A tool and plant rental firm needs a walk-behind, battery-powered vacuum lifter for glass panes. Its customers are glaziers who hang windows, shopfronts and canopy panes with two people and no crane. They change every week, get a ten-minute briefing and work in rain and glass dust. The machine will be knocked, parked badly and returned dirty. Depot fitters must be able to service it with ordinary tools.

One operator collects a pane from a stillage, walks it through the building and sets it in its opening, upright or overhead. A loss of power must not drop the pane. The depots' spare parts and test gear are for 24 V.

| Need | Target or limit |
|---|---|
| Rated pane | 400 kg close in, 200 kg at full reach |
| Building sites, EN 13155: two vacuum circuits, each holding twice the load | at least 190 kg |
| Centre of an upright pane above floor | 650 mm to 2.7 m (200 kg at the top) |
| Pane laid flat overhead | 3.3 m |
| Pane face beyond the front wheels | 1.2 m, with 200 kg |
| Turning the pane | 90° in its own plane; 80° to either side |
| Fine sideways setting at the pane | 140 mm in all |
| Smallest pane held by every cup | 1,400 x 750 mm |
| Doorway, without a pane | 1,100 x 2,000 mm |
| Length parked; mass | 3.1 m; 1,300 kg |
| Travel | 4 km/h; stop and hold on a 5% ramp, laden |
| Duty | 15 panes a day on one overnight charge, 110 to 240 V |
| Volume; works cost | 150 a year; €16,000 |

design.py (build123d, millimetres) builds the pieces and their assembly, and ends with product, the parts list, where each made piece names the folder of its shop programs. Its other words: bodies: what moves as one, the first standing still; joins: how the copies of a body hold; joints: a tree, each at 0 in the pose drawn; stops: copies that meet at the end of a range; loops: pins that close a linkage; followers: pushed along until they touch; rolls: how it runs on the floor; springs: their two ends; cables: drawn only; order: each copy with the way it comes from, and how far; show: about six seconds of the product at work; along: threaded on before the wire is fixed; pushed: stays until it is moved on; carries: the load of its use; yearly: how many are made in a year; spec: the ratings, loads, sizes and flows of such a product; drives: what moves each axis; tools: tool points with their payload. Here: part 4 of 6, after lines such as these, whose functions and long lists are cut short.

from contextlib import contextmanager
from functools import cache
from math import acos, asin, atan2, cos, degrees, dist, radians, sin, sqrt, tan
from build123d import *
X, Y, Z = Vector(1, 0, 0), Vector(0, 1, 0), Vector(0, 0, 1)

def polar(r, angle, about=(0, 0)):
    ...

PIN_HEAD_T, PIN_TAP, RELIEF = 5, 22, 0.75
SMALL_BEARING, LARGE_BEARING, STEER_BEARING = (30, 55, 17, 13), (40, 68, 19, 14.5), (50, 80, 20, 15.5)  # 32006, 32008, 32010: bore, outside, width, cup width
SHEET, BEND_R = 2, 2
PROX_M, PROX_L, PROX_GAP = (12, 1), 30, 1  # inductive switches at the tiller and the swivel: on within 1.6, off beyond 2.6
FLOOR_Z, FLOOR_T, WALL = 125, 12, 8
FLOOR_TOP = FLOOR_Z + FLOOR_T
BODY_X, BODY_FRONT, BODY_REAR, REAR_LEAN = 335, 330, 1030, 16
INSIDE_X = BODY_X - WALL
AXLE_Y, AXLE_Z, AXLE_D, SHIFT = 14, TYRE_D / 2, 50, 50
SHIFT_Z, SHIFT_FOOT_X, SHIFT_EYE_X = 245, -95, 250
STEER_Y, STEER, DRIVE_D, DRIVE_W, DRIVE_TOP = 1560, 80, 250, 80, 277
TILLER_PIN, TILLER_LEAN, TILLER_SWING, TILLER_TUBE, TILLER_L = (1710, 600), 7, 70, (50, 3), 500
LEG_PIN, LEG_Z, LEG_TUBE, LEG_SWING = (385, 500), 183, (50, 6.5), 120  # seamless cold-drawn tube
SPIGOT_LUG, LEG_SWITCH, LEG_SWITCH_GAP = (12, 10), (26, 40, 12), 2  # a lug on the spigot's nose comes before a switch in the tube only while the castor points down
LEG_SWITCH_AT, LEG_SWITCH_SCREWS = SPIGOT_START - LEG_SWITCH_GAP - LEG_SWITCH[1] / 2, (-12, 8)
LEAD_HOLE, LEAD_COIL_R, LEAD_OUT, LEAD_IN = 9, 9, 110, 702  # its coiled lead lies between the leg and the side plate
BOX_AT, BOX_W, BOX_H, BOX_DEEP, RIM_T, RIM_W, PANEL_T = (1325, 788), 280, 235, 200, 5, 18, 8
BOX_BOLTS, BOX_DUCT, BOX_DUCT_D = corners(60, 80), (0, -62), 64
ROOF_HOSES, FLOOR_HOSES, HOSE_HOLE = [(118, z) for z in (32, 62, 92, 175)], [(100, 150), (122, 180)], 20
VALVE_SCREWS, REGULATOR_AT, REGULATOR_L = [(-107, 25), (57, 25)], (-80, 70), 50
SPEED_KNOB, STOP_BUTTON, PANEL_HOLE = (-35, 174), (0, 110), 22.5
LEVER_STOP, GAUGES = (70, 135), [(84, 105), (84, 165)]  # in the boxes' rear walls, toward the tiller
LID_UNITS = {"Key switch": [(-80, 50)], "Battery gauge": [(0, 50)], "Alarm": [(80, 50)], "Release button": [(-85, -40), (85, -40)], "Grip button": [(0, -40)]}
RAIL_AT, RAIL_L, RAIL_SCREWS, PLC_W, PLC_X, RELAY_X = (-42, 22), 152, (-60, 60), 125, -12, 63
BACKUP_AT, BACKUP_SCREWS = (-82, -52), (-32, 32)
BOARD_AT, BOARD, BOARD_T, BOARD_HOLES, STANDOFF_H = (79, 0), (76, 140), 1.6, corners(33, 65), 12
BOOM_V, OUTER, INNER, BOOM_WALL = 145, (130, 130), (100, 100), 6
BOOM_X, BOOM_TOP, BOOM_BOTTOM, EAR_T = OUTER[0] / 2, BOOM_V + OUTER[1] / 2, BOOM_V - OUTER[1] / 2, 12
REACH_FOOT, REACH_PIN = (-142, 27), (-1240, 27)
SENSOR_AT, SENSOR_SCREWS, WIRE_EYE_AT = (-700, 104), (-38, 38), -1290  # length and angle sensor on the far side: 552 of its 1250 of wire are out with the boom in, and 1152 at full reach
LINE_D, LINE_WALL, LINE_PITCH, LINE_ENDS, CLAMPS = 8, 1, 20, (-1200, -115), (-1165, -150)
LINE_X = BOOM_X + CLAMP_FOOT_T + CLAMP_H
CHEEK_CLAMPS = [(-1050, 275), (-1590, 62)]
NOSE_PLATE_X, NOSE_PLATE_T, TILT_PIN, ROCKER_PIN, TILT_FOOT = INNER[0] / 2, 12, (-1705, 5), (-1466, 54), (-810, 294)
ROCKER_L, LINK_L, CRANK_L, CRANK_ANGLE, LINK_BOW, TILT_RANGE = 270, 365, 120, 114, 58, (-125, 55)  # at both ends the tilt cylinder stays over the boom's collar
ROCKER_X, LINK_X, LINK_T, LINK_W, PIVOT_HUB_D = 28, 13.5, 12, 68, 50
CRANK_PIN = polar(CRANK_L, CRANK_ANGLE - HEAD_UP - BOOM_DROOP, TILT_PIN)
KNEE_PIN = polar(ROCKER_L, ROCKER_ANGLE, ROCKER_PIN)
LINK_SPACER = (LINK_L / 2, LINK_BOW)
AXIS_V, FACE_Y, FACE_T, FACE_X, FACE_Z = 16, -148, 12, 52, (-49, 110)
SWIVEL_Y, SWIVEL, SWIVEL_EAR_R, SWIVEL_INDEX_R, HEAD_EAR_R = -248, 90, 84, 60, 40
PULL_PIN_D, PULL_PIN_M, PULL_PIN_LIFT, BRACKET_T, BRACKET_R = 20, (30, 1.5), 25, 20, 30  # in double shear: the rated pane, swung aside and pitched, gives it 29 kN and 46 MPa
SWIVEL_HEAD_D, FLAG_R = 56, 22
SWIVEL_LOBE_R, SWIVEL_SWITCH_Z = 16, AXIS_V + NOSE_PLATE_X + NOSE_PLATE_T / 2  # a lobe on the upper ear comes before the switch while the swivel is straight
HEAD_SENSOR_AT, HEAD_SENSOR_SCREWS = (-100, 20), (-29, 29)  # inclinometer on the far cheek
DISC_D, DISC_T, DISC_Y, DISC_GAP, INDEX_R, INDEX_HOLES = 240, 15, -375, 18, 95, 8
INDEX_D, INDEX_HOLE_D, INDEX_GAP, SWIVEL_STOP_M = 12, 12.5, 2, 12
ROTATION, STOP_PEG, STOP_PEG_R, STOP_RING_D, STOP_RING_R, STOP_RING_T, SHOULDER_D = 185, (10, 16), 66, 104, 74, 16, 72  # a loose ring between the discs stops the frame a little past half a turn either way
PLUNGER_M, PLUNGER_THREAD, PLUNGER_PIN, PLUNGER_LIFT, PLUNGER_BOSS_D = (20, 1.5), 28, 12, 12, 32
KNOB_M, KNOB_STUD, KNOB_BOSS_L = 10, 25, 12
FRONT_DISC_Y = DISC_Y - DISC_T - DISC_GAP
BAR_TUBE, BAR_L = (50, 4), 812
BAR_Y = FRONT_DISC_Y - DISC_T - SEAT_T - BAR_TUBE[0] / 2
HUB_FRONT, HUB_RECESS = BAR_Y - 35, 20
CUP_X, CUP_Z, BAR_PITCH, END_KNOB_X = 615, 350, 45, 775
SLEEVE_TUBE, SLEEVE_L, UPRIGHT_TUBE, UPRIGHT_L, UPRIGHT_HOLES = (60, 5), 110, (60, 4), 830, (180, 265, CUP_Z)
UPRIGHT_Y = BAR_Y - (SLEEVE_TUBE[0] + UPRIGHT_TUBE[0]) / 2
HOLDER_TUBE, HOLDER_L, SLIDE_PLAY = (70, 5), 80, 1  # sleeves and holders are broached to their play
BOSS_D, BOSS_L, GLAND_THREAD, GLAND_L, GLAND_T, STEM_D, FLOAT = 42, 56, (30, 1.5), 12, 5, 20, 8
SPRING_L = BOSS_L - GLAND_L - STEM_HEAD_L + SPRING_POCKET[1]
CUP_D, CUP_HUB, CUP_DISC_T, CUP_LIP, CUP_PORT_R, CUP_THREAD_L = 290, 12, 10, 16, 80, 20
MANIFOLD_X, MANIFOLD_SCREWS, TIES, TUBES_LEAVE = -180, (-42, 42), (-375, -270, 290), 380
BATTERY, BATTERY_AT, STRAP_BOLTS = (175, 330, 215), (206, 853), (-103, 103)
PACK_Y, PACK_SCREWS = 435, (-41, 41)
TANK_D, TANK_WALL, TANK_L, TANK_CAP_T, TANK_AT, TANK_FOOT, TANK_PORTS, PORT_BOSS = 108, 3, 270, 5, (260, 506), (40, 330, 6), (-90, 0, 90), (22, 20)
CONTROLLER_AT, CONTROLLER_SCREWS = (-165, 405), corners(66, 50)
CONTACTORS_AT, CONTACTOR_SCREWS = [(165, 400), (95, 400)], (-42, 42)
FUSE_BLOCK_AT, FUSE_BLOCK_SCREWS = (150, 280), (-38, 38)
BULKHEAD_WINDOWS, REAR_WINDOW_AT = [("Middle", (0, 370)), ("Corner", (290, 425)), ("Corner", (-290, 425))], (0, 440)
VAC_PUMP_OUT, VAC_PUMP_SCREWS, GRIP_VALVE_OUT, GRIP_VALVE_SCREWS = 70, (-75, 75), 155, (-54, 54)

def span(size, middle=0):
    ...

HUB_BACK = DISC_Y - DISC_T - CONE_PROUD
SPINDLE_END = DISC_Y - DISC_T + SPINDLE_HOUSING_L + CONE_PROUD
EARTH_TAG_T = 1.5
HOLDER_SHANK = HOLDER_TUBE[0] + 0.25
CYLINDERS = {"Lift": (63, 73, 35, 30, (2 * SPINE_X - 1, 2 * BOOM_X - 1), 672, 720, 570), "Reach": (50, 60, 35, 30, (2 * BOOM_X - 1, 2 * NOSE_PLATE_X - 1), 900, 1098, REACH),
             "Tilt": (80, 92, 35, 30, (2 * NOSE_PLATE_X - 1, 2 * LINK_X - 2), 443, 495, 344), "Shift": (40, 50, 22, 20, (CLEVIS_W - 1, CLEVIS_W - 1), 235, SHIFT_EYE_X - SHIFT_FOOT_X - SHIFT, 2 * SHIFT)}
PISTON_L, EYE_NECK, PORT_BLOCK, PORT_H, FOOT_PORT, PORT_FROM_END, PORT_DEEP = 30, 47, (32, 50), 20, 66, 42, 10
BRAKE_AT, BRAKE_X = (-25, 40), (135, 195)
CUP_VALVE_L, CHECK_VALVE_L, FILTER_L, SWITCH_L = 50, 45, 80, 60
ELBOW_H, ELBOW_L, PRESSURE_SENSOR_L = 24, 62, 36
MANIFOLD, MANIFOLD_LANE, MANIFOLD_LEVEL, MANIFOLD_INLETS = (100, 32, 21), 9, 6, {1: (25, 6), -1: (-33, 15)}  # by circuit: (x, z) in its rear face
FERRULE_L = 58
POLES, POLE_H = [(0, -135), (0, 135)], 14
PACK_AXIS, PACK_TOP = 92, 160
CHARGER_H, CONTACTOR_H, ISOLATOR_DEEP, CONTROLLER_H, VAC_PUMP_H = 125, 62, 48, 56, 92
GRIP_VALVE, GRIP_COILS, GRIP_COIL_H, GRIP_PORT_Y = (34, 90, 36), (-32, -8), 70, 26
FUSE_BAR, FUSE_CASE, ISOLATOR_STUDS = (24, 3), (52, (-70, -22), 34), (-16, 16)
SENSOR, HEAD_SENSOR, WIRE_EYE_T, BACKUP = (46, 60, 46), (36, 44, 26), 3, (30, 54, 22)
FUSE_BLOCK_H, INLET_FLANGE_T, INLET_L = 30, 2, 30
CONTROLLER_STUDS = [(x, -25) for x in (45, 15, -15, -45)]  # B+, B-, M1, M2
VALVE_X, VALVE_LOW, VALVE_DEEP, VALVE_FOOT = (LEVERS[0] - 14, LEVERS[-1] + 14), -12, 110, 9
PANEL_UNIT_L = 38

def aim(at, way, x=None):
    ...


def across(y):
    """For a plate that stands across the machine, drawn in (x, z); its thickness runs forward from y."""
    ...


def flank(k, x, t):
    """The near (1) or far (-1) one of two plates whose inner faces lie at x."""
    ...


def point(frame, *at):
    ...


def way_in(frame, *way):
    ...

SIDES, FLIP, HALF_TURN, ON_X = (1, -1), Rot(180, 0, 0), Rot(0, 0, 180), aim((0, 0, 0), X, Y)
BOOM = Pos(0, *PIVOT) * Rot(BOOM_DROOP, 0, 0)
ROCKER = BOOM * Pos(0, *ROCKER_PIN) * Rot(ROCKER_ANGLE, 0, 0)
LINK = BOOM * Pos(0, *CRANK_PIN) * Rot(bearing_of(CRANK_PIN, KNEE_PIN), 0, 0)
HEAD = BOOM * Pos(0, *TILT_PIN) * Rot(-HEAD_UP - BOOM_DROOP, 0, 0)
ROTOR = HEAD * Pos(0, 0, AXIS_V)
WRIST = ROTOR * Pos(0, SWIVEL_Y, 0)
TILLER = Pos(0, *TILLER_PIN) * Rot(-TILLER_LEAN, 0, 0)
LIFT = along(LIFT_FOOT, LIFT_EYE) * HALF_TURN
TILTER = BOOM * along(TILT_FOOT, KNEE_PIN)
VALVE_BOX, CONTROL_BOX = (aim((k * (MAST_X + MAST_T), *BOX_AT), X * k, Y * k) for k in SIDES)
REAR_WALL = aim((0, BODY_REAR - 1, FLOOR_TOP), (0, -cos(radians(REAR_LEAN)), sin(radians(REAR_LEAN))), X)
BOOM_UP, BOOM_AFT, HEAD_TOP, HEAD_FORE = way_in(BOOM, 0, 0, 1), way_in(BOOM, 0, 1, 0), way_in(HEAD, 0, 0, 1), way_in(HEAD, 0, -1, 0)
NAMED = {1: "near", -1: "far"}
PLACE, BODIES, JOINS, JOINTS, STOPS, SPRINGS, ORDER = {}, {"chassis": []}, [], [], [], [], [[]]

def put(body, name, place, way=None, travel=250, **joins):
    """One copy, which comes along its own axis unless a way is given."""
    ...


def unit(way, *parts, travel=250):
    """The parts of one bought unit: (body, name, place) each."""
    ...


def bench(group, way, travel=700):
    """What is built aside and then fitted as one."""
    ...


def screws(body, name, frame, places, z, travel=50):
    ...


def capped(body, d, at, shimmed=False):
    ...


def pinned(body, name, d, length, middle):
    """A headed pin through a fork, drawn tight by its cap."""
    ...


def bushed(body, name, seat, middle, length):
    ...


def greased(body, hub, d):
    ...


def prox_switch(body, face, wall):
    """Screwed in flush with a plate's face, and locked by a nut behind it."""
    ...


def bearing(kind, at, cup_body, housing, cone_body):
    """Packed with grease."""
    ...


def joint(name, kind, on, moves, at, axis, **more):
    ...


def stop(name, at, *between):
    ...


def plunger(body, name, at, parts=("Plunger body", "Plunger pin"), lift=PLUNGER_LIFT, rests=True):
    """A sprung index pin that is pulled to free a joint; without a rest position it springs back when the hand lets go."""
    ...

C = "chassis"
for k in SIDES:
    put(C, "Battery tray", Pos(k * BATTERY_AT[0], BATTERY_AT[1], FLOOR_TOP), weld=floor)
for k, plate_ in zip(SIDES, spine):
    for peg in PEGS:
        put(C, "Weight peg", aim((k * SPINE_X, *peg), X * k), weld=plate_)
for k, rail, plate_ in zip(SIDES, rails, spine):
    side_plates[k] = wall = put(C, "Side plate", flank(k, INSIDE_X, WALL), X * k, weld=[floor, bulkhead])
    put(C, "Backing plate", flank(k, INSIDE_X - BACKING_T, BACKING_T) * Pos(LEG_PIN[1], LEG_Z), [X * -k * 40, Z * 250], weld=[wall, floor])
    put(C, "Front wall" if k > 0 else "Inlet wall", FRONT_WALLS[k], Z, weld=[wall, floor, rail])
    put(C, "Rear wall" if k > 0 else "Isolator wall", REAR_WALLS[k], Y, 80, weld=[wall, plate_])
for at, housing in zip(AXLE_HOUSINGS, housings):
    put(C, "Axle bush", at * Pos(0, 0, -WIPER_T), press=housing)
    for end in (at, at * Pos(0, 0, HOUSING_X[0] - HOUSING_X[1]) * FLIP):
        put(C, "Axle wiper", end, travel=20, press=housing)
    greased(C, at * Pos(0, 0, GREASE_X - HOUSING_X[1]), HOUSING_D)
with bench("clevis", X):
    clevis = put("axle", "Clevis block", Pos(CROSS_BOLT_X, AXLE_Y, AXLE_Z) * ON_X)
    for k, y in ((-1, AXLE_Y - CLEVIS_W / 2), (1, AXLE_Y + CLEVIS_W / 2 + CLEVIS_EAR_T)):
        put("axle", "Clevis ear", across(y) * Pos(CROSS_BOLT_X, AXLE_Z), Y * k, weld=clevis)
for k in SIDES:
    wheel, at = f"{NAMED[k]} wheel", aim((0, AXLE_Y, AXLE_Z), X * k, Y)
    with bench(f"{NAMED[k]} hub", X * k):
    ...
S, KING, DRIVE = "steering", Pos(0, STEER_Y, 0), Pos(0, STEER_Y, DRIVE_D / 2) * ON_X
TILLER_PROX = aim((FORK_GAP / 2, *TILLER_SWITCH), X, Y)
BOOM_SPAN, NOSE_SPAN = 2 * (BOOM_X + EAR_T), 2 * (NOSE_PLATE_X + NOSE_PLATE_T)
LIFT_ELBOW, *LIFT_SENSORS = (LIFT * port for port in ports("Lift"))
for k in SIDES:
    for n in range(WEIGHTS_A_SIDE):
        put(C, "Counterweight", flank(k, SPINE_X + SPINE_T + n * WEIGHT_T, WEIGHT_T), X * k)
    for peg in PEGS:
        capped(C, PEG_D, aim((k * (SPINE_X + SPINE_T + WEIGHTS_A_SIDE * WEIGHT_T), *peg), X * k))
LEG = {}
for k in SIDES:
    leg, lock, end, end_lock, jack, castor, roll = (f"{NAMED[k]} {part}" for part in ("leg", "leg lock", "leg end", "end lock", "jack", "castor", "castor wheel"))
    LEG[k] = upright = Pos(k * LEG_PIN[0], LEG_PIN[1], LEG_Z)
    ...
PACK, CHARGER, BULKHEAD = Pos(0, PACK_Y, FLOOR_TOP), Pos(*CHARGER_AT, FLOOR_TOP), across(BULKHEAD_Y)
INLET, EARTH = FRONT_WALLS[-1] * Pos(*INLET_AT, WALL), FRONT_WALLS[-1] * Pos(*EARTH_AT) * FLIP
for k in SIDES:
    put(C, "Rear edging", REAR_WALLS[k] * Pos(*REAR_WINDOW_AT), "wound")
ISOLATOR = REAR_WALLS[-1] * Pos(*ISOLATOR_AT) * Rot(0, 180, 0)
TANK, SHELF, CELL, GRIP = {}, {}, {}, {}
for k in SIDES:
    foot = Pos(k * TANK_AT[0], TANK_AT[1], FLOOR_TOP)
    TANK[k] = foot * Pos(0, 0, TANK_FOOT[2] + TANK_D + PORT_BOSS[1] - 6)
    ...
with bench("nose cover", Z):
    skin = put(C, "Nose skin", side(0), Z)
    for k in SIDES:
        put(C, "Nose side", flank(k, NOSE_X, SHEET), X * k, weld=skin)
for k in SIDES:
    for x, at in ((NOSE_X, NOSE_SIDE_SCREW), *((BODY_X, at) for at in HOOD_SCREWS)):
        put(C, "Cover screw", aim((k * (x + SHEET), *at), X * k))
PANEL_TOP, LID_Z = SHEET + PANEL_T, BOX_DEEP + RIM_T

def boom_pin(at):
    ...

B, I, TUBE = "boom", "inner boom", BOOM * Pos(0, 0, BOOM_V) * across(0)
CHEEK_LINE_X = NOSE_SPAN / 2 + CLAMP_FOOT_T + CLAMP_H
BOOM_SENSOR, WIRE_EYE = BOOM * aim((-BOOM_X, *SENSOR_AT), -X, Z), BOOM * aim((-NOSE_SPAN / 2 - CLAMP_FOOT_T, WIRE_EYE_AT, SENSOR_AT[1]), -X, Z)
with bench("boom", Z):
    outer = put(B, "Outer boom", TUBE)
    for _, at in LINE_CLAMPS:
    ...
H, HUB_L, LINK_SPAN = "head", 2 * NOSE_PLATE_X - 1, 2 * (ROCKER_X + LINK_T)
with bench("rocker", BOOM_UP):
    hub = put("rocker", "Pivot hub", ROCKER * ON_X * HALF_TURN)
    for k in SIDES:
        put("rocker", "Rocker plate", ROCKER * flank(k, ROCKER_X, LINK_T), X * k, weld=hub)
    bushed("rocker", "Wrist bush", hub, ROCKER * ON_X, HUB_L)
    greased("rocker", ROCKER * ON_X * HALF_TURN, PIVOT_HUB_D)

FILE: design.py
with bench("head", HEAD_FORE):
    face = put(H, "Head face", HEAD * across(FACE_Y))
    cheeks = [put(H, "Head cheek", HEAD * flank(k, ROCKER_X, LINK_T), -HEAD_FORE, weld=face) for k in SIDES]
    TILT_HUB = HEAD * aim((0, 0, 0), X, -Z)
    tilt_hub = put(H, "Pivot hub", TILT_HUB, weld=cheeks)
    ears = [put(H, name, WRIST * Pos(0, 0, z), HEAD_FORE, weld=face) for name, z in (("Upper head ear", NOSE_PLATE_X - 1 - LINK_T), ("Head ear", 1 - NOSE_PLATE_X))]
    swivel_hub = put(H, "Pivot hub", WRIST, weld=ears)
    INDEX = WRIST * Pos(0, SWIVEL_INDEX_R, NOSE_SPAN / 2 + INDEX_GAP)
    put(H, "Index bracket", INDEX, weld=face)
    for hub, at in ((tilt_hub, TILT_HUB), (swivel_hub, WRIST)):
        bushed(H, "Wrist bush", hub, at, HUB_L)
        greased(H, at, PIVOT_HUB_D)
    SWIVEL_PROX, INCLINOMETER = HEAD * aim((0, FACE_Y - FACE_T, SWIVEL_SWITCH_Z), Y, X), HEAD * aim((-ROCKER_X - LINK_T, *HEAD_SENSOR_AT), -X, -Y)
    prox_switch(H, SWIVEL_PROX, FACE_T)
    put(H, "Head sensor", INCLINOMETER)
    screws(H, "Head sensor screw", INCLINOMETER, [(0, y) for y in HEAD_SENSOR_SCREWS], 4)
pinned(I, "Nose pin", 30, NOSE_SPAN, boom_pin(TILT_PIN))
with bench("link", BOOM_UP):
    spacer = put("link", "Link spacer", LINK * Pos(0, *LINK_SPACER) * ON_X)
    plates = [put("link", "Link plate", LINK * flank(k, LINK_X, LINK_T), X * k, weld=spacer) for k in SIDES]
    for k, plate_ in zip(SIDES, plates):
        for u in (0, LINK_L):
            put("link", "Link bush", LINK * aim((k * (LINK_X + LINK_T), u, 0), X * k), press=plate_)
pinned(H, "Link pin", 25, LINK_SPAN, boom_pin(CRANK_PIN))
pinned("rocker", "Link pin", 25, LINK_SPAN, boom_pin(KNEE_PIN))
KNEE = boom_pin(KNEE_PIN).position
joint("tilt", "hinge", I, H, HEAD.position, -X, range=TILT_RANGE)
joint("rocker", "hinge", I, "rocker", ROCKER.position, X)
joint("link", "hinge", "rocker", "link", KNEE, X)
joint("tilt foot", "hinge", I, "tilt barrel", TILTER.position, X)
joint("tilt stroke", "slide", "tilt barrel", "tilt rod", TILTER.position, way_in(TILTER, 0, 0, 1))

# Swivel and rotary joint, both set by hand with the pane upright, and locked by index pins; the lift only gives them room
W, F = "swivel", "frame"


def forward(y):
    return ROTOR * across(y)

with bench("swivel", HEAD_FORE):
    disc = put(W, "Rear disc", forward(DISC_Y))
    DETENT = forward(FRONT_DISC_Y + INDEX_GAP) * Pos(-INDEX_R, 0) * FLIP
    put(W, "Plunger boss", DETENT, HEAD_FORE, weld=disc)
    housing = put(W, "Spindle housing", forward(DISC_Y - DISC_T) * FLIP, weld=disc)
    index_ear = put(W, "Upper swivel ear", WRIST * Pos(0, 0, NOSE_PLATE_X), weld=[disc, housing])
    slot_ear = put(W, "Lower swivel ear", WRIST * Pos(0, 0, -NOSE_SPAN / 2), -HEAD_TOP, weld=[disc, housing])
    bearing("Large", forward(HUB_BACK + LARGE_BEARING[2]), W, housing, F)
    bearing("Large", forward(SPINDLE_END - LARGE_BEARING[2]) * FLIP, W, housing, F)
    rear_peg = put(W, "Stop peg", forward(DISC_Y - DISC_T + STOP_PEG[1] / 2) * Pos(0, STOP_PEG_R), travel=20, press=disc)
    stop_ring = put("stop ring", "Stop ring", forward(DISC_Y - DISC_T - (DISC_GAP - STOP_RING_T) / 2), travel=20)
    with bench("crossbar", HEAD_FORE):
        rotor = put(F, "Rotor hub", forward(HUB_BACK))
        front_disc = put(F, "Front disc", forward(FRONT_DISC_Y))
        seat = put(F, "Crossbar seat", forward(FRONT_DISC_Y - DISC_T), weld=front_disc)
        bars = [put(F, "Crossbar", ROTOR * aim((0, BAR_Y, 0), X * k, Y * k), weld=[rotor, seat]) for k in SIDES]
        put(F, "Knob boss", ROTOR * aim((-END_KNOB_X, BAR_Y, BAR_TUBE[0] / 2 - BAR_TUBE[1]), -Z), -X, 80, weld=bars[1])
        front_peg = put(F, "Stop peg", forward(FRONT_DISC_Y + STOP_PEG[1] / 2) * Pos(0, STOP_PEG_R), -HEAD_FORE, 20, press=front_disc)
    put(F, "Spindle", forward(HUB_FRONT + HUB_RECESS))
    capped(F, 40, forward(SPINDLE_END) * FLIP, shimmed=True)
    rotation_pin = plunger(W, "rotation pin", DETENT * Pos(0, 0, PLUNGER_THREAD))
put(W, "Swivel pin", WRIST * Pos(0, 0, NOSE_SPAN / 2) * HALF_TURN, travel=NOSE_SPAN + 10)
put(W, "Unit screw", WRIST * Pos(0, -FLAG_R, NOSE_SPAN / 2 + PIN_HEAD_T))
capped(W, 30, WRIST * FLIP * Pos(0, 0, NOSE_SPAN / 2))
stop_screw = put(H, "Swivel stop", WRIST * Pos(0, SWIVEL_INDEX_R, 1 - NOSE_PLATE_X) * FLIP)
swivel_pin = plunger(H, "swivel pin", INDEX * Pos(0, 0, BRACKET_T), ("Pull pin body", "Pull pin"), PULL_PIN_LIFT, rests=False)
joint(W, "hinge", H, W, WRIST.position, HEAD_TOP, range=[-SWIVEL, SWIVEL], after={"swivel pin": PULL_PIN_LIFT, "lift": 20}, holds_by=[swivel_pin, index_ear])
joint("rotation", "hinge", W, F, forward(DISC_Y).position, HEAD_FORE, range=[-ROTATION, ROTATION], after={"rotation pin": PLUNGER_LIFT, "lift": 20}, holds_by=[rotation_pin, front_disc])
joint("stop ring", "hinge", W, "stop ring", forward(DISC_Y).position, HEAD_FORE, range=[-ROTATION / 2, ROTATION / 2])
for k in SIDES:
    stop(W, k * SWIVEL, stop_screw, slot_ear)
    stop("stop ring", k * ROTATION / 2, stop_ring, rear_peg)

BAR, BAR_HALF, CUP, DISCS = ROTOR * Pos(0, BAR_Y, 0), BAR_TUBE[0] / 2, {}, []
HANG = -SLIDE_PLAY / 2  # a sleeve hangs on the bar's top face
for k in SIDES:
    slider, column = BAR * Pos(k * CUP_X, 0, HANG), ROTOR * Pos(k * CUP_X, UPRIGHT_Y, HANG)
    with bench(f"{NAMED[k]} upright", X * k):
        sleeve = put(F, "Sleeve", slider * ON_X)
        put(F, "Plunger boss", slider * Pos(0, 0, SLEEVE_TUBE[0] / 2), weld=sleeve)
        put(F, "Knob boss", slider * Pos(0, 0, -SLEEVE_TUBE[0] / 2) * FLIP, weld=sleeve)
        put(F, "Upright", column, HEAD_FORE, weld=sleeve)
    plunger(F, None, slider * Pos(0, 0, SLEEVE_TUBE[0] / 2 + PLUNGER_THREAD))
    put(F, "Star knob", BAR * Pos(k * CUP_X, 0, -BAR_HALF) * FLIP)
    for j, level in ((1, "upper"), (-1, "lower")):
        cup, holder = f"{NAMED[k]} {level} cup", column * Pos(0, 0, j * CUP_Z)
        boss = holder * aim((0, -HOLDER_TUBE[0] / 2, 0), -Y, (-k, 0, -j))
        CUP[k, j] = boss * Pos(0, 0, BOSS_L + GLAND_T + FLOAT)
        with bench(f"{cup} holder", HEAD_TOP * j):
            put(F, "Cup boss", boss, weld=put(F, "Cup holder", holder))
            spring = put(F, "Cup spring", boss)
            stem = put(cup, "Cup stem", boss * Pos(0, 0, BOSS_L - GLAND_L))
            gland = put(F, "Gland", boss * Pos(0, 0, BOSS_L))
        shoulder = holder * aim((k * (HOLDER_SHANK - HOLDER_TUBE[0] / 2), 0, 0), X * k)
        put(F, "Holder bolt", shoulder * FLIP)
        put(F, "Holder nut", shoulder)
        with bench(cup, HEAD_FORE):
            disc, _ = unit(HEAD_FORE, (cup, "Cup disc", CUP[k, j]), (cup, "Cup seal", CUP[k, j]))
            put(cup, "Cup valve", CUP[k, j] * Pos(CUP_PORT_R, 0, CUP_HUB) * FLIP)
        put(cup, "Cup cover", CUP[k, j], "tied")  # its elastic hem is stretched over the cup, and it comes off before work
        joint(cup, "slide", F, cup, boss.position, -HEAD_FORE, range=[0, FLOAT])  # the round stem can also turn, as far as its tube lets it
        stop(cup, 0, stem, gland)
        stop(cup, FLOAT, disc, gland)
        SPRINGS.append({"copy": spring, "from": [F, boss.position], "to": [cup, point(boss, 0, 0, SPRING_L)]})
        DISCS.append(disc)
put(F, "Star knob", BAR * Pos(-END_KNOB_X, 0, BAR_HALF - KNOB_STUD))
put(F, "Manifold", BAR * Pos(MANIFOLD_X, 0, BAR_HALF))
screws(F, "Manifold screw", BAR, [(MANIFOLD_X + x, 0) for x in MANIFOLD_SCREWS], BAR_HALF + MANIFOLD[2])
for x in TIES:
    put(F, "Cable tie", BAR * aim((x, 0, 0), X, Y), "tied", tie=f"Crossbar-{1 + (x < 0)}")

# ---------------------------------------------------------------- hoses, tubes and wires

WORLD, HOSE_D, TUBE_D, POWER_D, FEED_D, WIRE_D = Location(), 12, 8, 13, 7, 5
CABLES = []


def via(body, frame, at, way):
    return [(body, point(frame, *at), way_in(frame, *way).normalized())]


def run(body, frame, r, *points):
    """Straight lengths between corners, each bent to the radius r."""
    points = [Vector(p) for p in points]
    ways = [(b - a).normalized() for a, b in zip(points, points[1:])]
    stations = [(points[0], ways[0])]
    for corner, before, after in zip(points[1:], ways, ways[1:]):
        lead = r * tan(radians(before.get_angle(after)) / 2)
        stations += [(corner - before * lead, before), (corner + after * lead, after)]
    stations.append((points[-1], ways[-1]))
    spaced = [s for s, then in zip(stations, stations[1:]) if (then[0] - s[0]).dot(s[1]) > 1] + stations[-1:]
    return [via(body, frame, tuple(at), tuple(way))[0] for at, way in spaced]


def cable(d, finish, *lengths):
    CABLES.append({"d": d, "finish": finish, "through": [station for length in lengths for station in length]})


def laid(d, finish, *points):
    cable(d, finish, run(C, WORLD, 3.2 * d, *points))


def at_(frame, *at):
    return tuple(point(frame, *at))


def off(p, dx=0, dy=0, dz=0):
    return p[0] + dx, p[1] + dy, p[2] + dz


RUBBER, RED, CLEAR_TUBE, HOSE_R = "black rubber", "red plastic", "#e6e2d6 plastic", 3.2 * HOSE_D
DUCT_Y, DUCT_Z, LANE = BOX_AT[0] + BOX_DUCT[0], BOX_AT[1] + BOX_DUCT[1], 49  # LANE: between the lift cylinder and a spine plate
VALVE_UNDER, VALVE_REAR, BOX_ROOF = BOX_AT[1] + VALVE_LOW, BOX_AT[0] + VALVE_X[1], BOX_AT[1] + BOX_H / 2
UNIT_BACK = LID_Z + SHEET - PANEL_UNIT_L
WINDOW_Z = point(REAR_WALL, *REAR_WINDOW_AT, WALL / 2).Z

# Oil: pressure and return from the power pack to the valve bank
for (u, out), x, z, port in zip(FLOOR_HOSES, (18, 38), (345, 365), (140, 165)):
    hole = at_(VALVE_BOX, u, -BOX_H / 2, out)
    cable(HOSE_D, RUBBER, run(C, WORLD, HOSE_R, (x, PACK_Y, FLOOR_TOP + PACK_TOP), (x, PACK_Y, z), (x, 735, z), (x + 85, 800, z + 110), (x + 85, 1010, WINDOW_Z), (x + 175, 1100, WINDOW_Z), (x + 175, 1160, WINDOW_Z)),
          via(C, WORLD, (x + 180, 1275, 625), (0, 1, 0)), via(C, WORLD, (hole[0], hole[1] - 60, 590), (0, 1, 0)), run(C, WORLD, HOSE_R, off(hole, dz=-15), off(hole, dz=5)),
          via(C, WORLD, (port, VALVE_REAR - 14, VALVE_UNDER), (0, 0, 1)))


def down_the_mast(dy, dz, x, level):
    """From the valve bank's underside through the mast and forward between the spine plates."""
    out = 128 - 1.6 * dz
    return (out, DUCT_Y + dy, VALVE_UNDER), (out, DUCT_Y + dy, DUCT_Z + dz), (x, DUCT_Y + dy, DUCT_Z + dz), (x, DUCT_Y + dy, level), (LANE, 1120, level)


def block_face(name):
    return CYLINDERS[name][1] / 2 + PORT_H


def into(body, elbow):
    return via(body, elbow, (ELBOW_L, 0, ELBOW_H), (-1, 0, 0))


# Oil: lift and side shift. On every cylinder each hose goes to the block of its own port, so that a burst hose drops nothing
LIFT_HOSE_Y = block_face("Lift") + ELBOW_H
cable(HOSE_D, RUBBER, run(C, WORLD, HOSE_R, *down_the_mast(-18, 10, 10, 400), (LANE, 930, 400)), via("lift barrel", LIFT, (-35, LIFT_HOSE_Y - 15, 300), (0.4, 0.3, 1)),
      via("lift barrel", LIFT, (0, LIFT_HOSE_Y, 420), (0, 0, 1)), into("lift barrel", LIFT_ELBOW))
cable(HOSE_D, RUBBER, run(C, WORLD, HOSE_R, *down_the_mast(-18, -6, 26, 380), (LANE, 870, 370)), via("lift barrel", LIFT, (-8, 150, FOOT_PORT + 55), (0.2, 0, -1)),
      via("lift barrel", LIFT, (0, block_face("Lift"), FOOT_PORT - 12), (0, -1, 0)))
for dz, level, x, port in ((10, 335, -115, FOOT_PORT), (-6, 318, 115, CYLINDERS["Shift"][5] - PORT_FROM_END)):
    end = (SHIFT_FOOT_X + port, AXLE_Y + PORT_BLOCK[0] / 2, SHIFT_Z + block_face("Shift") - PORT_H / 2)
    lane = LANE if x > 0 else -LANE
    cable(HOSE_D, RUBBER, run(C, WORLD, HOSE_R, *down_the_mast(-2, dz, 20 - dz, level)[:4], (lane, 1130, level), (lane, 800, level), (0.7 * lane, 720, level + 6), (0.7 * lane, 600, level + 6), (x, 520, 300),
                              (x, 80, end[2]), *([(end[0], 80, end[2])] if x < 0 else []), end))


def over_the_roof(n):
    x, y, _ = at_(VALVE_BOX, ROOF_HOSES[n][0], 0, ROOF_HOSES[n][1])
    start = (min(x, 160), VALVE_REAR, BOX_AT[1] + 8 - 14 * (n == 3))
    return run(C, WORLD, HOSE_R, start, (start[0], y - 14 * (n == 3), start[2]), *([(x, y, start[2] + 45)] if n == 3 else []), (x, y, BOX_ROOF + 32))


# Oil: tilt, by way of the rigid lines, and telescope
for n, k in enumerate((-1, 1)):
    v, x, (tip, tail) = BOOM_V + k * LINE_PITCH / 2, NOSE_SPAN / 2 + 19 + 13 * n, LINE_ENDS
    cable(HOSE_D, RUBBER, over_the_roof(n), via(C, WORLD, (97 + 14 * n, 1520 + 35 * n, 1100), (0, 0.1, 1)), via(B, BOOM, (LINE_X, 45, v + 16 + 8 * n), (0, -1, 0.1)), via(B, BOOM, (LINE_X, tail + FERRULE_L, v), (0, -1, 0)))
    loop = via(B, BOOM, (LINE_X, tip - FERRULE_L, v), (0, -1, 0)) + via(I, BOOM, (x, -1480, 88 + 6 * n), (0, -1, 0)) + via(I, BOOM, (x, -1555, 165), (0, 0, 1)) + via(I, BOOM, (x, -1400, 245 + 14 * n), (0, 1, 0.3))
    last, port = (via(I, BOOM, (x - 13, -980, 325), (-0.1, 1, 0.3)), FOOT_PORT) if n else (via(I, BOOM, (x, -1260, 305), (0, 1, 0.7)), CYLINDERS["Tilt"][5] - PORT_FROM_END)
    cable(HOSE_D, RUBBER, loop, last, via("tilt barrel", TILTER, (PORT_BLOCK[0] / 2, block_face("Tilt") - PORT_H / 2, port), (-1, 0, 0)))
cable(HOSE_D, RUBBER, over_the_roof(2), via(B, BOOM, (125, 190, 70), (-0.1, -0.15, 1)), via(B, BOOM, (112, 40, 182), (-0.1, -1, 0.1)), via(B, BOOM, (78, -150, 176), (-0.1, -1, -0.15)), into(B, REACH_ELBOWS[0]))
cable(HOSE_D, RUBBER, over_the_roof(3), via(C, WORLD, (235, 1515, 1030), (-0.1, 0.1, 1)), via(B, BOOM, (135, -55, 112), (-0.3, -1, 0)), via(B, BOOM, (92, -261, 88), (-0.3, -1, -0.4)),
      run(B, BOOM, HOSE_R, (52, -385, REACH_FOOT[1]), (52, -780, REACH_FOOT[1])), into(B, REACH_ELBOWS[1]))


def slack_loop(lane):
    """A loop beside the far cheek that unrolls as the boom extends, and the way on through both of its clamps"""
    x, ((u0, v0), (u1, v1)) = -CHEEK_LINE_X, CHEEK_CLAMPS
    return run(I, BOOM, 30, (x, -1340, 125 + lane), (x, -1490 + lane, 100 + lane), (x, -1490 + lane, 195 - lane), (x, u0 - 70, v0 - lane), (x, u0 + 90 - lane, v0 - lane), (x - 36, u0 + 90 - lane, v0 - 70 + lane),
               (x - 36, -1260, 170 + lane), (x - 30, -1440, 70 + lane), (x, u1 + 55, v1 + lane), (x, u1 - 30, v1 + lane))


def rotor_coil(x):
    """Ten turns beside the discs, 1.5 m of tube, which stretch round their rims as the frame turns"""
    turns = []
    for q in range(41):
        (u, v), (du, dv) = polar(24, 90 - 90 * q, (x, 0)), polar(1, -90 * q)
        turns += via(W, ROTOR, (u, DISC_Y + 55 - 9 * q / 4, v), (du, -0.06, dv))
    return turns


# Vacuum, two circuits: pump, check valve, reservoir, filter, grip valve with its gauge and switch, coiled tube, manifold, and two cups that lie diagonally.
# The near circuit has the manifold's rear bore, the near upper cup and the far lower one; the far circuit has the front bore and the other two
for n, k in enumerate(SIDES):
    check, strainer = at_(TANK[k], 0, TANK_PORTS[2], CHECK_VALVE_L), at_(TANK[k], 0, TANK_PORTS[1], FILTER_L)
    pump, v = at_(SHELF[k], VAC_PUMP_OUT, 30 * k, 80), BOOM_V + k * LINE_PITCH / 2
    valve, outlet = (at_(GRIP[k], 0, y, GRIP_VALVE[2] / 2) for y in span(GRIP_VALVE[1]))
    laid(TUBE_D, CLEAR_TUBE, pump, off(pump, dy=-100), (k * 298, 730, 454), (k * 298, 575, 454), (*check[:2], 370), check)
    laid(TUBE_D, CLEAR_TUBE, strainer, off(strainer, dz=48), (k * 280, 620, 393), (k * 280, 730, 393), (valve[0], 790, valve[2]), valve)
    crossing = [(outlet[0], outlet[1] + 34, 577), (60, 1038, 577), (-120, 1038, 570), (-178, 1100, WINDOW_Z)] if k > 0 else [(-200, 1060, WINDOW_Z)]
    x, inlet = crossing[-1][0], (MANIFOLD_X + MANIFOLD_INLETS[k][0], MANIFOLD[1] / 2, BAR_HALF + MANIFOLD_INLETS[k][1])
    cable(TUBE_D, CLEAR_TUBE, run(C, WORLD, 26, outlet, off(outlet, dy=34), *crossing, (x, 1300, WINDOW_Z), (-104 + 8 * k, 1505, 625), (-104 + 8 * k, 1505, 930)), via(C, WORLD, (-100, 1545 + 10 * k, 1100), (0, 0, 1)),
          run(B, BOOM, 26, (-LINE_X, 20, v), (-LINE_X, LINE_ENDS[0] - 20, v)), slack_loop(v - BOOM_V), via(I, BOOM, (-93 - 10 * n, TILT_PIN[0], TILT_PIN[1] - 20 + 10 * k), (0, -1, -0.3)),
          via(H, HEAD, (-100 - 20 * n, -95, -20 + 10 * k), (-0.2, -1, 0.3)), via(H, WRIST, (inlet[0] - 55, 0, 24), (-0.2, -1, 0)), rotor_coil(inlet[0] - 25), via(F, BAR, inlet, (0, -1, 0)))
    back, (u, out) = (PANEL_UNIT_L - BOX_W / 2, *GAUGES[n]), FLOOR_HOSES[1]
    hole, port = (-u + 2.5 * k, -BOX_H / 2, out), at_(GRIP[k], -k * GRIP_VALVE[0] / 2, GRIP_PORT_Y, GRIP_VALVE[2] / 2)
    lead = [at_(CONTROL_BOX, *p) for p in (back, off(back, 14), off(back, 14, -45, -8 * n), (hole[0], -15, out - 10), (hole[0], -70, out), off(hole, dy=-BOX_H / 2 + 30 - 7 * n))]
    crossing = [(-130, 1066, 558), (70, 1066, 558), (80, 1020, 520)] if k > 0 else [(-135, 1040, 520)]
    laid(4, CLEAR_TUBE, *lead, (-218 + 2.5 * k, 1100, WINDOW_Z), *crossing, off(port, -20 * k), port)
for k in SIDES:
    for j in SIDES:
        y, top, cup = 5 * -j, BAR_HALF + 4.3, f"{NAMED[k]} {'upper' if j > 0 else 'lower'} cup"
        outlet = (MANIFOLD_X + k * MANIFOLD[0] / 2, k * j * MANIFOLD_LANE, BAR_HALF + MANIFOLD_LEVEL)
        over_hub = [(-60, outlet[1], top + 4), (0, 0, top + 21 + 5 * j), (90, y, top)] if k > 0 else [(TIES[1] + 6, y, top)]  # the near two cross there
        tube = run(F, BAR, 26, outlet, off(outlet, 8 * k), *over_hub, (k * TUBES_LEAVE, y, top))
        if j < 0:  # both leave the bar short of the sleeve's innermost place, and hang free from there
            tube += via(F, BAR, (k * 418, 30, top + 5), (k, 1, 0)) + via(F, BAR, (k * 468, 48, 0), (k, 0, -1)) + via(F, BAR, (k * 520, 24, -42), (0.8 * k, -1, -0.4))
        else:
            tube += via(F, BAR, (k * 430, -12, top + 14), (k, -0.2, 0.3))
        if k < 0:
            tube += via(F, BAR, (-556, -10, 62 * j), (-1, -0.4, j)) + via(F, BAR, (-592, -18, 135 * j), (0, 0, j)) + via(F, BAR, (-590, -18, 215 * j), (0.1, 0, j))
            tube += via(F, BAR, (-562, -50, 283 * j), (0.3, -1, 0.6 * j))
        else:  # coiled
            for q in range(j < 0, 29):
                tube += via(F, BAR, (*polar(28, 90 - 90 * q, (520, -52)), j * (48 + 7 * q)), (*polar(1, -90 * q), 0.16 * j))
        cable(TUBE_D, CLEAR_TUBE, tube, via(cup, CUP[k, j], (CUP_PORT_R, 0, CUP_HUB - CUP_VALVE_L), (0, 0, 1)))

# Supply: two 12 V 100 Ah batteries in series, fused at the plus pole; the isolator, worked from outside, lies in the only lead of the minus pole.
#   24 V power rail, 250 A fuse and main contactor, 50 mm2; 182 A when it drives and lifts, 330 A for seconds:
#     traction controller to drive motor (62 A, 210 A for seconds; 16 mm2) and brake (1 A); pump contactor to power pack (120 A).
#   24 V feed to the fuse block, 40 A, 6 mm2: control rail (15 A), vacuum rail (10 A) and the charger (15 A, behind 20 A), each on 2.5 mm2.
#   Mains, 110 to 240 V, only from the inlet to the charger, which has its own fuse; the inlet's earth goes to the charger's case and to a screw of its own in the chassis.
#     While the charger has mains, its contact inhibits the traction controller: the motor is off and the brake shut (EN 1175).
#   Control rail, by way of the key switch: stop relay and PLC. Two stop buttons lie in series, on the control box and between the levers and the tiller.
#     Either opens the relay, which drops both contactors and the PLC's ten motion outputs; the brake closes, and vacuum and alarm stay live.
#   PLC outputs, 15 of 16: eight valve solenoids (1.3 A each), flow regulator (0.8 A, PWM), pump contactor, and the driver board's five inputs.
#   PLC inputs, 24 of 32: four vacuum switches, the lift cylinder's two pressure sensors, eight lever switches, two release buttons, speed knob, stop relay, two leg switches, the key's site position,
#     and three from the driver board: each pump's supply behind its fuse, and that a valve grips.
#   CAN: tiller head, traction controller, boom sensor, head sensor with the swivel's switch, battery gauge.
#   The tiller's switch is the traction controller's interlock: with the tiller within 18 degrees of its upper stop or 10 of its lower one, the motor is off and the brake shut (ISO 3691-1).
#   Oil flow: one axis runs at a time. The regulator ramps it up to what the speed knob asks, and at most to (L/min) lift 5.9, telescope 5.9, tilt 3.5, side shift 1.1.
#   At rest each valve section opens both its hoses to the tank; so without current the knob on the lift cylinder lets the boom down, at 2 degrees a second.
#   Load limiter: the PLC divides the moment from both lift pressures by the pane's lever, from the boom's length and angle and the head's pitch; unless the swivel is straight it takes the short lever of 90 degrees.
#     Over the chart's load, or on a side slope over 2 degrees, it allows only moves that bring the pane in or down.
#     The chart allows 400 kg retracted and 200 kg at full reach; with the key at "site", 215 kg at most.
#     Until both leg switches report their castors down, the boom stops at 20 degrees, and a swivel that is turned stops travel and all moves but in and down. With the castors down, travel is a creep.
#     Wherever it may travel, the machine with its rated pane tips sideways at 11 degrees or more.
#   Vacuum rail, driver board: two pumps (2 A each, on a fuse each; on at -0.75 bar, off at -0.8), two grip valves (0.2 A a coil), alarm.
#   The grip button throws both valves to grip. A valve goes back only while both release buttons, in series with its release coil, are held and its own channel is on.
#     It stays in either place without current: a pane stays held when the supply fails, and released cups stay vented, with the reservoirs shut, while the machine backs away.
#   Alarm: either valve's position switch arms it at grip, from the rail or its own 9 V cell. Only the PLC's "all well", led through both cups' vacuum switches in series, keeps it silent.
#     So it sounds from -0.7 bar down to no vacuum at all in either circuit, and when the key, a rail or a pump's fuse goes off; the PLC then allows only moves that bring the pane in or down.
#   Each lead to a coil, switch or small motor is a sheathed cable with all its cores, drawn as one.
LUG = 4  # a cable's lug lies so far under the end of its stud
POLE = {(k, n): at_(CELL[k], *POLES[n], BATTERY[2] + POLE_H) for k in SIDES for n in (0, 1)}
POWER_FUSE, FEED_FUSE = (at_(PLUS_POLE, x, FUSE_CASE[1][0], FUSE_CASE[2] / 2) for x in (12, -12))
MINUS_IN, MINUS_OUT = (at_(ISOLATOR, 0, y, LUG - ISOLATOR_DEEP) for y in ISOLATOR_STUDS)
MAIN_IN, MAIN_OUT, PUMP_IN, PUMP_OUT = (at_(BULKHEAD, x + dx, z, CONTACTOR_H - LUG) for x, z in CONTACTORS_AT for dx in (15, -15))
B_PLUS, B_MINUS, *MOTOR_STUDS = (at_(BULKHEAD * Pos(*CONTROLLER_AT), x, z, CONTROLLER_H - LUG) for x, z in CONTROLLER_STUDS)
PLUG, PUMP_STUDS = at_(BULKHEAD * Pos(*CONTROLLER_AT), 0, 31, CONTROLLER_H - 4), [at_(PACK, x, 180, PACK_AXIS + 80 - LUG) for x in (18, -18)]
FUSES_IN, MINUS_BAR, VACUUM_FUSE, CONTROL_FUSE, CHARGER_FUSE = (at_(BULKHEAD * Pos(*FUSE_BLOCK_AT), x, z, FUSE_BLOCK_H) for x, z in ((10, 22), (-10, -22), (-10, 22), (-10, 4), (10, -22)))
laid(POWER_D, RUBBER, POLE[1, 0], off(POLE[1, 0], dz=100), off(POLE[-1, 0], dz=100), POLE[-1, 0])
laid(POWER_D, RED, POWER_FUSE, off(POWER_FUSE, dy=-50), (298, 770, 432), (298, MAIN_IN[1], 432), (230, *MAIN_IN[1:]), MAIN_IN)
laid(POWER_D, RED, MAIN_OUT, PUMP_IN)
laid(POWER_D, RED, PUMP_IN, off(PUMP_IN, dz=70), (*B_PLUS[:2], PUMP_IN[2] + 70), B_PLUS)
laid(POWER_D, RED, PUMP_OUT, (*PUMP_OUT[:2], PUMP_STUDS[0][2]), PUMP_STUDS[0])
laid(POWER_D, RUBBER, PUMP_STUDS[1], (*B_MINUS[:2], PUMP_STUDS[1][2]), B_MINUS)
laid(POWER_D, RUBBER, off(POLE[-1, 1], dz=2), (POLE[-1, 1][0] - 20, *MINUS_IN[1:]), MINUS_IN)
laid(POWER_D, RUBBER, MINUS_OUT, off(MINUS_OUT, -6, -70, 10), (-300, 770, 425), (-300, 605, 425), (-200, 605, 410), B_MINUS)
LOOP_Y, LOOP_LOW, OVER_WHEEL = (1205, 1315), 170, 312


def steering_loop(x, level, inset=0):
    """Slack for the steering's full lock hangs ahead of the drive unit; from there a lead passes over the wheel and the kingpin's flange."""
    (front, rear), low, high = (LOOP_Y[0] + inset, LOOP_Y[1] - inset), LOOP_LOW + inset, OVER_WHEEL + inset
    return (x, front, level), (x, front, low), (x, rear, low), (x, rear, high), (x, rear + 40, high)


for n, stud in enumerate(MOTOR_STUDS):
    z, x, over = 384 + 12 * n, -105 - 24 * n, OVER_WHEEL + 12 * n
    cable(TUBE_D, RUBBER, run(C, WORLD, 30, stud, (stud[0], 560 - 12 * n, stud[2]), (-36, 560 - 12 * n, z), (-36, 760, z), (-LANE, 830, z), *steering_loop(-LANE, z, 12 * n)),
          run(S, KING, 30, (x, -110, over), (x, -70, over), (x, -70, 202), (x, -25, 202)))
cable(WIRE_D, RUBBER, run(C, WORLD, 16, off(PLUG, dx=18), off(PLUG, 18, -40), (30, PLUG[1] - 40, 425), (30, 760, 425), (30, 820, 430), (LANE, 900, 440), (LANE, 1130, 440), *steering_loop(LANE + 4, 440, 12)),
      via(S, KING, (115, -50, 300), (1, 0.2, 0)), via(S, KING, (190, -25, 262), (0, 0, -1)), via(S, KING, (170, BRAKE_AT[0], DRIVE_D / 2 + BRAKE_AT[1] + 44), (-0.2, 0, -1)))
cable(WIRE_D, RUBBER, run(C, WORLD, 16, off(PLUG, dx=-18), off(PLUG, -18, -22), (-60, PLUG[1] - 22, 452), (24, PLUG[1] - 22, 432), (24, 760, 432), (66, 830, 446), (66, 920, 452),
                          (LANE, 980, 452), (LANE, 1140, 452), (LANE, 1400, 590), (20, 1500, 606)),
      via(S, KING, (10, 0, 645), (0, 0, 1)), via(S, KING, (50, 40, 690), (0.6, 1, -0.1)), run(S, TILLER_PROX, 16, (-60, 8, PROX_L + 18), (0, 0, PROX_L + 18), (0, 0, PROX_L)))  # the tiller's switch
laid(FEED_D, RED, FEED_FUSE, off(FEED_FUSE, dy=-50), (274, 760, 410), (274, 640, 410), (230, 600, 340), off(FUSES_IN, dy=-44), FUSES_IN)
laid(FEED_D, RUBBER, B_MINUS, off(B_MINUS, dy=-35), (-80, 575, 305), (70, 575, 305), off(MINUS_BAR, dy=-45), MINUS_BAR)
start = at_(CHARGER, 12, 90, 100)
laid(FEED_D, RUBBER, start, off(start, dy=130), off(CHARGER_FUSE, dy=-100), CHARGER_FUSE)
start, end = at_(CHARGER, 30, 90, 100), off(PLUG, -10, 0, -6)
laid(3, RUBBER, start, off(start, dy=175), (start[0], 530, end[2]), (end[0], 530, end[2]), end)  # drive inhibit
inlet, earth, charger = at_(INLET, 0, 0, -INLET_L), at_(EARTH, 0, -5, EARTH_TAG_T), at_(CHARGER, 0, 50, CHARGER_H)
laid(FEED_D, RUBBER, inlet, off(inlet, dy=30), (-160, inlet[1] + 30, 318), (-140, 300, 322), (-80, charger[1], 342), (*charger[:2], 342), charger)
laid(3, "#9fc022 plastic", off(inlet, dz=8), off(inlet, 0, 14, 8), (earth[0], inlet[1] + 14, earth[2] + 24), off(earth, 0, 2, 24), off(earth, dy=2))

PLC_TOP, PLC_UNDER, RELAY_TOP, RELAY_UNDER = ((RAIL_AT[0] + x, RAIL_AT[1] + y, PANEL_TOP + 36) for x in (PLC_X, RELAY_X) for y in (45, -45))
TERMINAL_X, TERMINAL_H, OUTPUT_PLUGS = 27, 11.5, (44, 25, 3, -24, -46)  # the driver board's plugs: pumps, grip valves and alarm on the right
SUPPLY_PLUG, INPUT_PLUG, BUTTON_PLUG, HOLDING_PLUG, BACKUP_PLUG = 52, 25, -10, -28, -52


def terminal(k, y):
    return BOARD_AT[0] + k * TERMINAL_X, BOARD_AT[1] + y, PANEL_TOP + STANDOFF_H + TERMINAL_H


def in_box(*points):
    return [at_(CONTROL_BOX, *p) for p in points]


def from_control_box(start, row, column, level):
    """From a terminal through its own place in the duct, down the mast, and forward between the spine plates."""
    dy, dz, x = 8 * column - 16, 12 - 8 * row, -6 - 8 * row
    lead = off(start, dz=40 + 6 * column + 3 * row) if start[0] > RELAY_UNDER[0] + 20 else off(start, dy=-18)
    return *in_box(start, lead, (-dy, BOX_DUCT[1] + dz, lead[2])), (x, DUCT_Y + dy, DUCT_Z + dz), (x, DUCT_Y + dy, level), (x, 1180, level)


COILS = [at_(BULKHEAD, x, z + 22, CONTACTOR_H - 14) for x, z in CONTACTORS_AT]
for column, (start, end) in enumerate(((RELAY_UNDER, COILS[0]), (off(PLC_UNDER, dx=55), COILS[1]), (off(PLC_UNDER, dx=48), PLUG), (off(RELAY_UNDER, dx=7), CONTROL_FUSE), (terminal(-1, SUPPLY_PLUG), VACUUM_FUSE))):
    level, y = 456 - 6 * column, 560 + 7 * column
    laid(WIRE_D, RUBBER, *from_control_box(start, 2, column, level), (-LANE, 1110, level), (-LANE, 830, level), (-12, 740, level - 22), (-12, y, level - 22), (end[0], y, end[2]), end)

for n, (k, row) in enumerate(zip(SIDES, (0, 3))):
    pump, coil, tank = at_(SHELF[k], VAC_PUMP_OUT, -66 * k, 42), at_(GRIP[k], 0, sum(GRIP_COILS) / 2, GRIP_COIL_H + 4), at_(TANK[k], 0, TANK_PORTS[0], SWITCH_L)
    watch, holding = (at_(GRIP[k], 0, GRIP_PORT_Y + dy, GRIP_VALVE[2] + SWITCH_L) for dy in (-3, 3))
    leads = [(off(PLC_UNDER, dx=34 + 7 * n), [(k * 205, 800, 520), (k * 304, 730, 404), (k * 304, 560, 404), (*tank[:2], 380), tank]), (terminal(1, OUTPUT_PLUGS[2 + n]), [off(coil, dz=70), coil]),
             (off(PLC_UNDER, dx=20 + 7 * n), [off(watch, dz=45), watch]), (terminal(-1, HOLDING_PLUG + 4 * k), [off(holding, dz=36), holding]), (terminal(1, OUTPUT_PLUGS[n]), [off(pump, dy=45), pump])]
    for column, (start, ending) in enumerate(leads):
        level = 614 - 6 * column
        way = from_control_box(start, row, column, level)
        laid(WIRE_D, RUBBER, *way, (way[-1][0], 1055, level), (ending[0][0], 1055, level), *ending)
for n, k in enumerate(SIDES):  # from a leg's switch along its tube, through a coil that stretches as the leg swings, and up behind the side plate
    leg, inner, turns = f"{NAMED[k]} leg", LEG_TUBE[1] - LEG_TUBE[0] / 2, 10
    lead = run(leg, LEG[k], 10, (0, LEG_SWITCH_AT - LEG_SWITCH[1] / 2, inner + LEG_SWITCH[2] / 2), (0, LEAD_OUT + 100, inner + 2), (0, LEAD_OUT, -LEAD_COIL_R), (-k * LEG_TUBE[0] / 2, LEAD_OUT, -LEAD_COIL_R))
    first, middle = LEG_PIN[1] + LEAD_OUT, (LEG_PIN[0] - LEG_TUBE[0] / 2 + BODY_X) / 2
    for q in range(4 * turns + 1):
        (x, z), (dx, dz) = polar(LEAD_COIL_R, -90 - 90 * q, (middle, LEG_Z)), polar(1, 180 - 90 * q)
        lead += via(C, WORLD, (k * x, first + (LEAD_IN - first) * q / (4 * turns), z), (k * dx, 0.16 * (q % (4 * turns) > 0), dz))
    level, x = 584 - 5 * n, k * (INSIDE_X - 14)
    way = from_control_box(off(PLC_UNDER, dx=6 + 7 * n), 1, 2 + n, level)
    cable(3, RUBBER, lead, run(C, WORLD, 10, (k * BODY_X, LEAD_IN, LEG_Z - LEAD_COIL_R), (x, LEAD_IN, LEG_Z - LEAD_COIL_R), (x + 7 * k, LEAD_IN, 490), (x + 7 * k, 1045, level), (way[-1][0], 1045, level), *way[::-1]))
start = (PLC_TOP[0], RAIL_AT[1] - 36, PANEL_TOP + 52)
laid(9, RUBBER, *in_box(start, off(start, dz=40), (8, BOX_DUCT[1] + 21, start[2] + 40)), (20, DUCT_Y - 8, DUCT_Z + 21), (78, DUCT_Y + 14, DUCT_Z + 16), (112, DUCT_Y + 16, DUCT_Z + 16), (112, DUCT_Y + 16, VALVE_UNDER))
regulator = at_(VALVE_BOX, REGULATOR_AT[0], VALVE_LOW - REGULATOR_L, REGULATOR_AT[1])
laid(WIRE_D, RUBBER, *from_control_box(PLC_UNDER, 1, 4, 0)[:3], (0, DUCT_Y + 16, DUCT_Z + 4), (90, DUCT_Y + 16, DUCT_Z - 10), off(regulator, dz=-32), regulator)
for column, sensor in enumerate(LIFT_SENSORS[::-1]):
    level = 540 - 30 * column
    loop = [((-20, -150, 670), (-0.2, -0.8, 0.8)), ((25, -170, 760), (0.6, 0.5, 0.6)), ((92, -30, 765), (0.3, 1, -0.3)), ((95, 30, 675), (0, 0, -1))]
    down = [((LANE, 40, 205), (-0.1, 1, -0.3)), ((22, 115, 135), (-0.3, 0.3, -1))]
    way = run(C, WORLD, 16, *from_control_box(off(PLC_UNDER, dx=-10 - 8 * column), 1, column, level), *([(-LANE, 1040, level), (-LANE, 960, 372)] if column else [(-14, 1090, level), (-LANE, 1040, 560), (-LANE, 1000, 700)]))
    cable(WIRE_D, RUBBER, way, *(via("lift barrel", LIFT, *station) for station in (down if column else loop)), via("lift barrel", sensor, (0, 0, PRESSURE_SENSOR_L), (0, 0, -1)))
GLAND_AT = (-FLOOR_HOSES[0][0], -BOX_H / 2, FLOOR_HOSES[0][1])


def through_the_floor(start, dx):
    return run(C, CONTROL_BOX, 20, start, off(start, dy=-26), off(GLAND_AT, dx, 48), off(GLAND_AT, dx, -30))


cable(FEED_D, RUBBER, through_the_floor(off(PLC_UNDER, dx=-35), 2.7), via(C, WORLD, (-212, 1385, 600), (0, -1, -0.2)), via(C, WORLD, (-215, 1355, 562), (0, 0, -1)), via(C, WORLD, (-212, 1395, 526), (0.1, 1, 0)),
      via(C, WORLD, (-150, 1510, 585), (0.7, 1, 0.7)), via(S, KING, (-20, 20, 680), (0.3, 1, 0.4)),  # under the box, slack for the lowered tiller at full lock
      run("tiller", TILLER, 23, (0, -31, 170), (0, -31, TILLER_L - 60), (0, -38, TILLER_L - 30), (0, -26, TILLER_L + 2)))
cable(WIRE_D, RUBBER, through_the_floor(off(PLC_UNDER, dx=-45), -3.7), via(C, WORLD, (-165, 1468, 610), (1, 1, 0)), run(C, WORLD, 16, (-124, 1505, 680), (-124, 1505, 930)), via(C, WORLD, (-112, 1525, 1090), (0, 0, 1)),
      via(B, BOOM, (-LINE_X, 10, SENSOR_AT[1]), (0, -1, 0)), via(B, BOOM_SENSOR, (0, SENSOR[1] / 2, LINE_X - BOOM_X), (0, -1, 0)))
lane = -LINE_PITCH - 2  # on from there to the head's sensor, tied to the vacuum tubes
cable(WIRE_D, RUBBER, run(B, BOOM, 16, (-LINE_X, SENSOR_AT[0] - SENSOR[1] / 2, SENSOR_AT[1] + 14), (-LINE_X, SENSOR_AT[0] - 120, BOOM_V + lane), (-LINE_X, LINE_ENDS[0] - 20, BOOM_V + lane)), slack_loop(lane),
      via(I, BOOM, (-76, TILT_PIN[0] + 42, TILT_PIN[1] + 14), (0.1, -1, -0.4)), via(H, HEAD, (-73, -42, 6), (0.2, -1, 0.2)), via(H, INCLINOMETER, (-HEAD_SENSOR[0] / 2, 8, 20), (1, 0, 0)))
cable(3, RUBBER, run(H, HEAD, 10, (0, FACE_Y - FACE_T + PROX_L, SWIVEL_SWITCH_Z), (0, FACE_Y - FACE_T + PROX_L + 12, SWIVEL_SWITCH_Z), (0, -125, 126), (-58, -125, 126), (-58, -112, 70),
                     (-58, -112, HEAD_SENSOR_AT[1] + HEAD_SENSOR[1] / 2)))  # the swivel's switch
cable(1, "stainless steel", via(B, BOOM, (point(WIRE_EYE, 0, 0, WIRE_EYE_T / 2).X, SENSOR_AT[0] - SENSOR[1] / 2, SENSOR_AT[1]), (0, -1, 0)), via(I, WIRE_EYE, (0, 8, WIRE_EYE_T / 2), (0, -1, 0)))  # draw wire
stop_back = (STOP_BUTTON[0], BOX_H / 2 - PANEL_UNIT_L, STOP_BUTTON[1])
for finish, dx in ((RED, 4), ("blue plastic", -4)):
    laid(3, finish, *in_box(off(stop_back, dx), off(stop_back, dx, -25), (RELAY_TOP[0] + dx, 40, 125), (RELAY_TOP[0] + dx, 30, PANEL_TOP + 82)))
start, lever_stop = (RELAY_TOP[0], 2, PANEL_TOP + 82), at_(VALVE_BOX, BOX_W / 2 - PANEL_UNIT_L, *LEVER_STOP)
laid(WIRE_D, RUBBER, *in_box(start, off(start, dz=36), (-6, BOX_DUCT[1] - 21, start[2] + 36)), (100, DUCT_Y + 6, DUCT_Z - 21), (lever_stop[0], DUCT_Y + 52, DUCT_Z - 10), off(lever_stop, dy=-18), lever_stop)
LID_LEADS = {"Alarm": terminal(1, OUTPUT_PLUGS[4]), "Key switch": (RELAY_TOP[0], 12, PANEL_TOP + 82), "Grip button": terminal(-1, BUTTON_PLUG)}
for name, places in LID_UNITS.items():
    for x, y in places:
        end = LID_LEADS.get(name, (PLC_TOP[0] + x / 2, RAIL_AT[1] + 36 * y / abs(y), PANEL_TOP + 52))
        laid(3, RUBBER, *in_box((x, y, UNIT_BACK), (x, y, UNIT_BACK - 22), (*end[:2], 112), end))
buttons = [(*at, UNIT_BACK) for at in LID_UNITS["Release button"]]
for back, dy in zip(buttons, (4, -4)):  # from the board through one button, then the other, and back
    end = terminal(-1, BUTTON_PLUG + dy)
    laid(3, RED, *in_box(off(back, dy=5), off(back, 0, 5, -30), (*end[:2], 105), end))
laid(3, RED, *in_box(off(buttons[0], dy=-5), off(buttons[0], 0, -5, -36), off(buttons[1], 0, -5, -36), off(buttons[1], dy=-5)))
for dx, reach in ((-5, 26), (5, 18)):  # the PLC's own supply, and that of its motion outputs by way of the relay's contacts
    laid(3, RED, *in_box(off(RELAY_TOP, dx), off(RELAY_TOP, dx, reach), off(PLC_TOP, 40 + dx, reach), off(PLC_TOP, 40 + dx)))
start, end = off(PLC_TOP, dx=20), terminal(-1, INPUT_PLUG)
laid(WIRE_D, RUBBER, *in_box(start, off(start, dy=24), (start[0], start[1] + 24, 112), (*end[:2], 112), end))
start, end = (*BACKUP_AT, PANEL_TOP + BACKUP[2]), terminal(-1, BACKUP_PLUG)
laid(3, RUBBER, *in_box(start, (*start[:2], 118), (*end[:2], 118), end))
knob_back = (BOX_W / 2 - PANEL_UNIT_L, *SPEED_KNOB)
laid(3, RUBBER, *(at_(VALVE_BOX, *p) for p in (knob_back, off(knob_back, dx=-30), (5, -45, 150), (5, -45, 95), (5, VALVE_LOW, 95))))

# ---------------------------------------------------------------- materials and bought parts

S235, S355, DC01, CRMO, C45, BRONZE, POM = "mild steel S235", "structural steel S355", "steel DC01", "alloy steel 42CrMo4", "steel C45", "phosphor bronze", "acetal (POM)"
YELLOW, BLACK, GREY, ZINC = "#e8960a paint", "#17181b paint", "#30363c paint", "zinc steel"
STANDARD = {"Small cap screw": "ISO10642 M6x20", "Pin cap screw": "ISO10642 M8x25", "End cap bolt": "ISO4017 M12x25", "Cross bolt": "ISO4762 M10x100", "Holder nut": "ISO7040 M8",
            "Lock nut": "ISO7040 M10", "Axle washer": "ISO7089 M20", "Axle nut": "ISO7040 M20", "Wheel bolt": "ISO4017 M10x16", "Drive bolt": "ISO4762 M10x30",
            "Tiller screw": "ISO7380 M8x20", "Leg bolt": "ISO4762 M12x30", "Castor screw": "ISO4017 M8x12", "Pack bolt": "ISO4017 M10x25", "Unit screw": "ISO4762 M6x12",
            "Reservoir screw": "ISO4762 M8x16", "Strap nut": "ISO7040 M8", "Shelf unit screw": "ISO4762 M5x10", "Shelf screw": "ISO4017 M8x25", "Shelf washer": "ISO7089 M8",
            "Inlet screw": "ISO4762 M3x6", "Earth screw": "ISO4762 M5x8", "Mast bolt": "ISO4017 M16x35", "Cover screw": "ISO7380 M6x10", "Valve screw": "ISO4762 M6x16",
            "Box bolt": "ISO4762 M8x20", "Lid screw": "ISO7380 M5x8", "Rail screw": "ISO7380 M4x8", "Board screw": "ISO4762 M3x6", "Pad insert": "INSERT M5x5", "Guard nut": "ISO4032 M8",
            "Pad screw": "ISO10642 M5x12", "Tail screw": "ISO7380 M6x8", "Clamp bolt": "ISO4762 M6x40", "Swivel stop": "ISO4762 M12x16", "Manifold screw": "ISO4762 M4x25",
            "Mouth screw": "ISO10642 M5x20", "Sensor screw": "ISO4762 M5x8", "Keeper screw": "ISO7380 M8x12", "Pole bolt": "ISO4017 M8x12", "Leg switch screw": "ISO7380 M4x12",
            "Head sensor screw": "ISO4762 M5x12"}
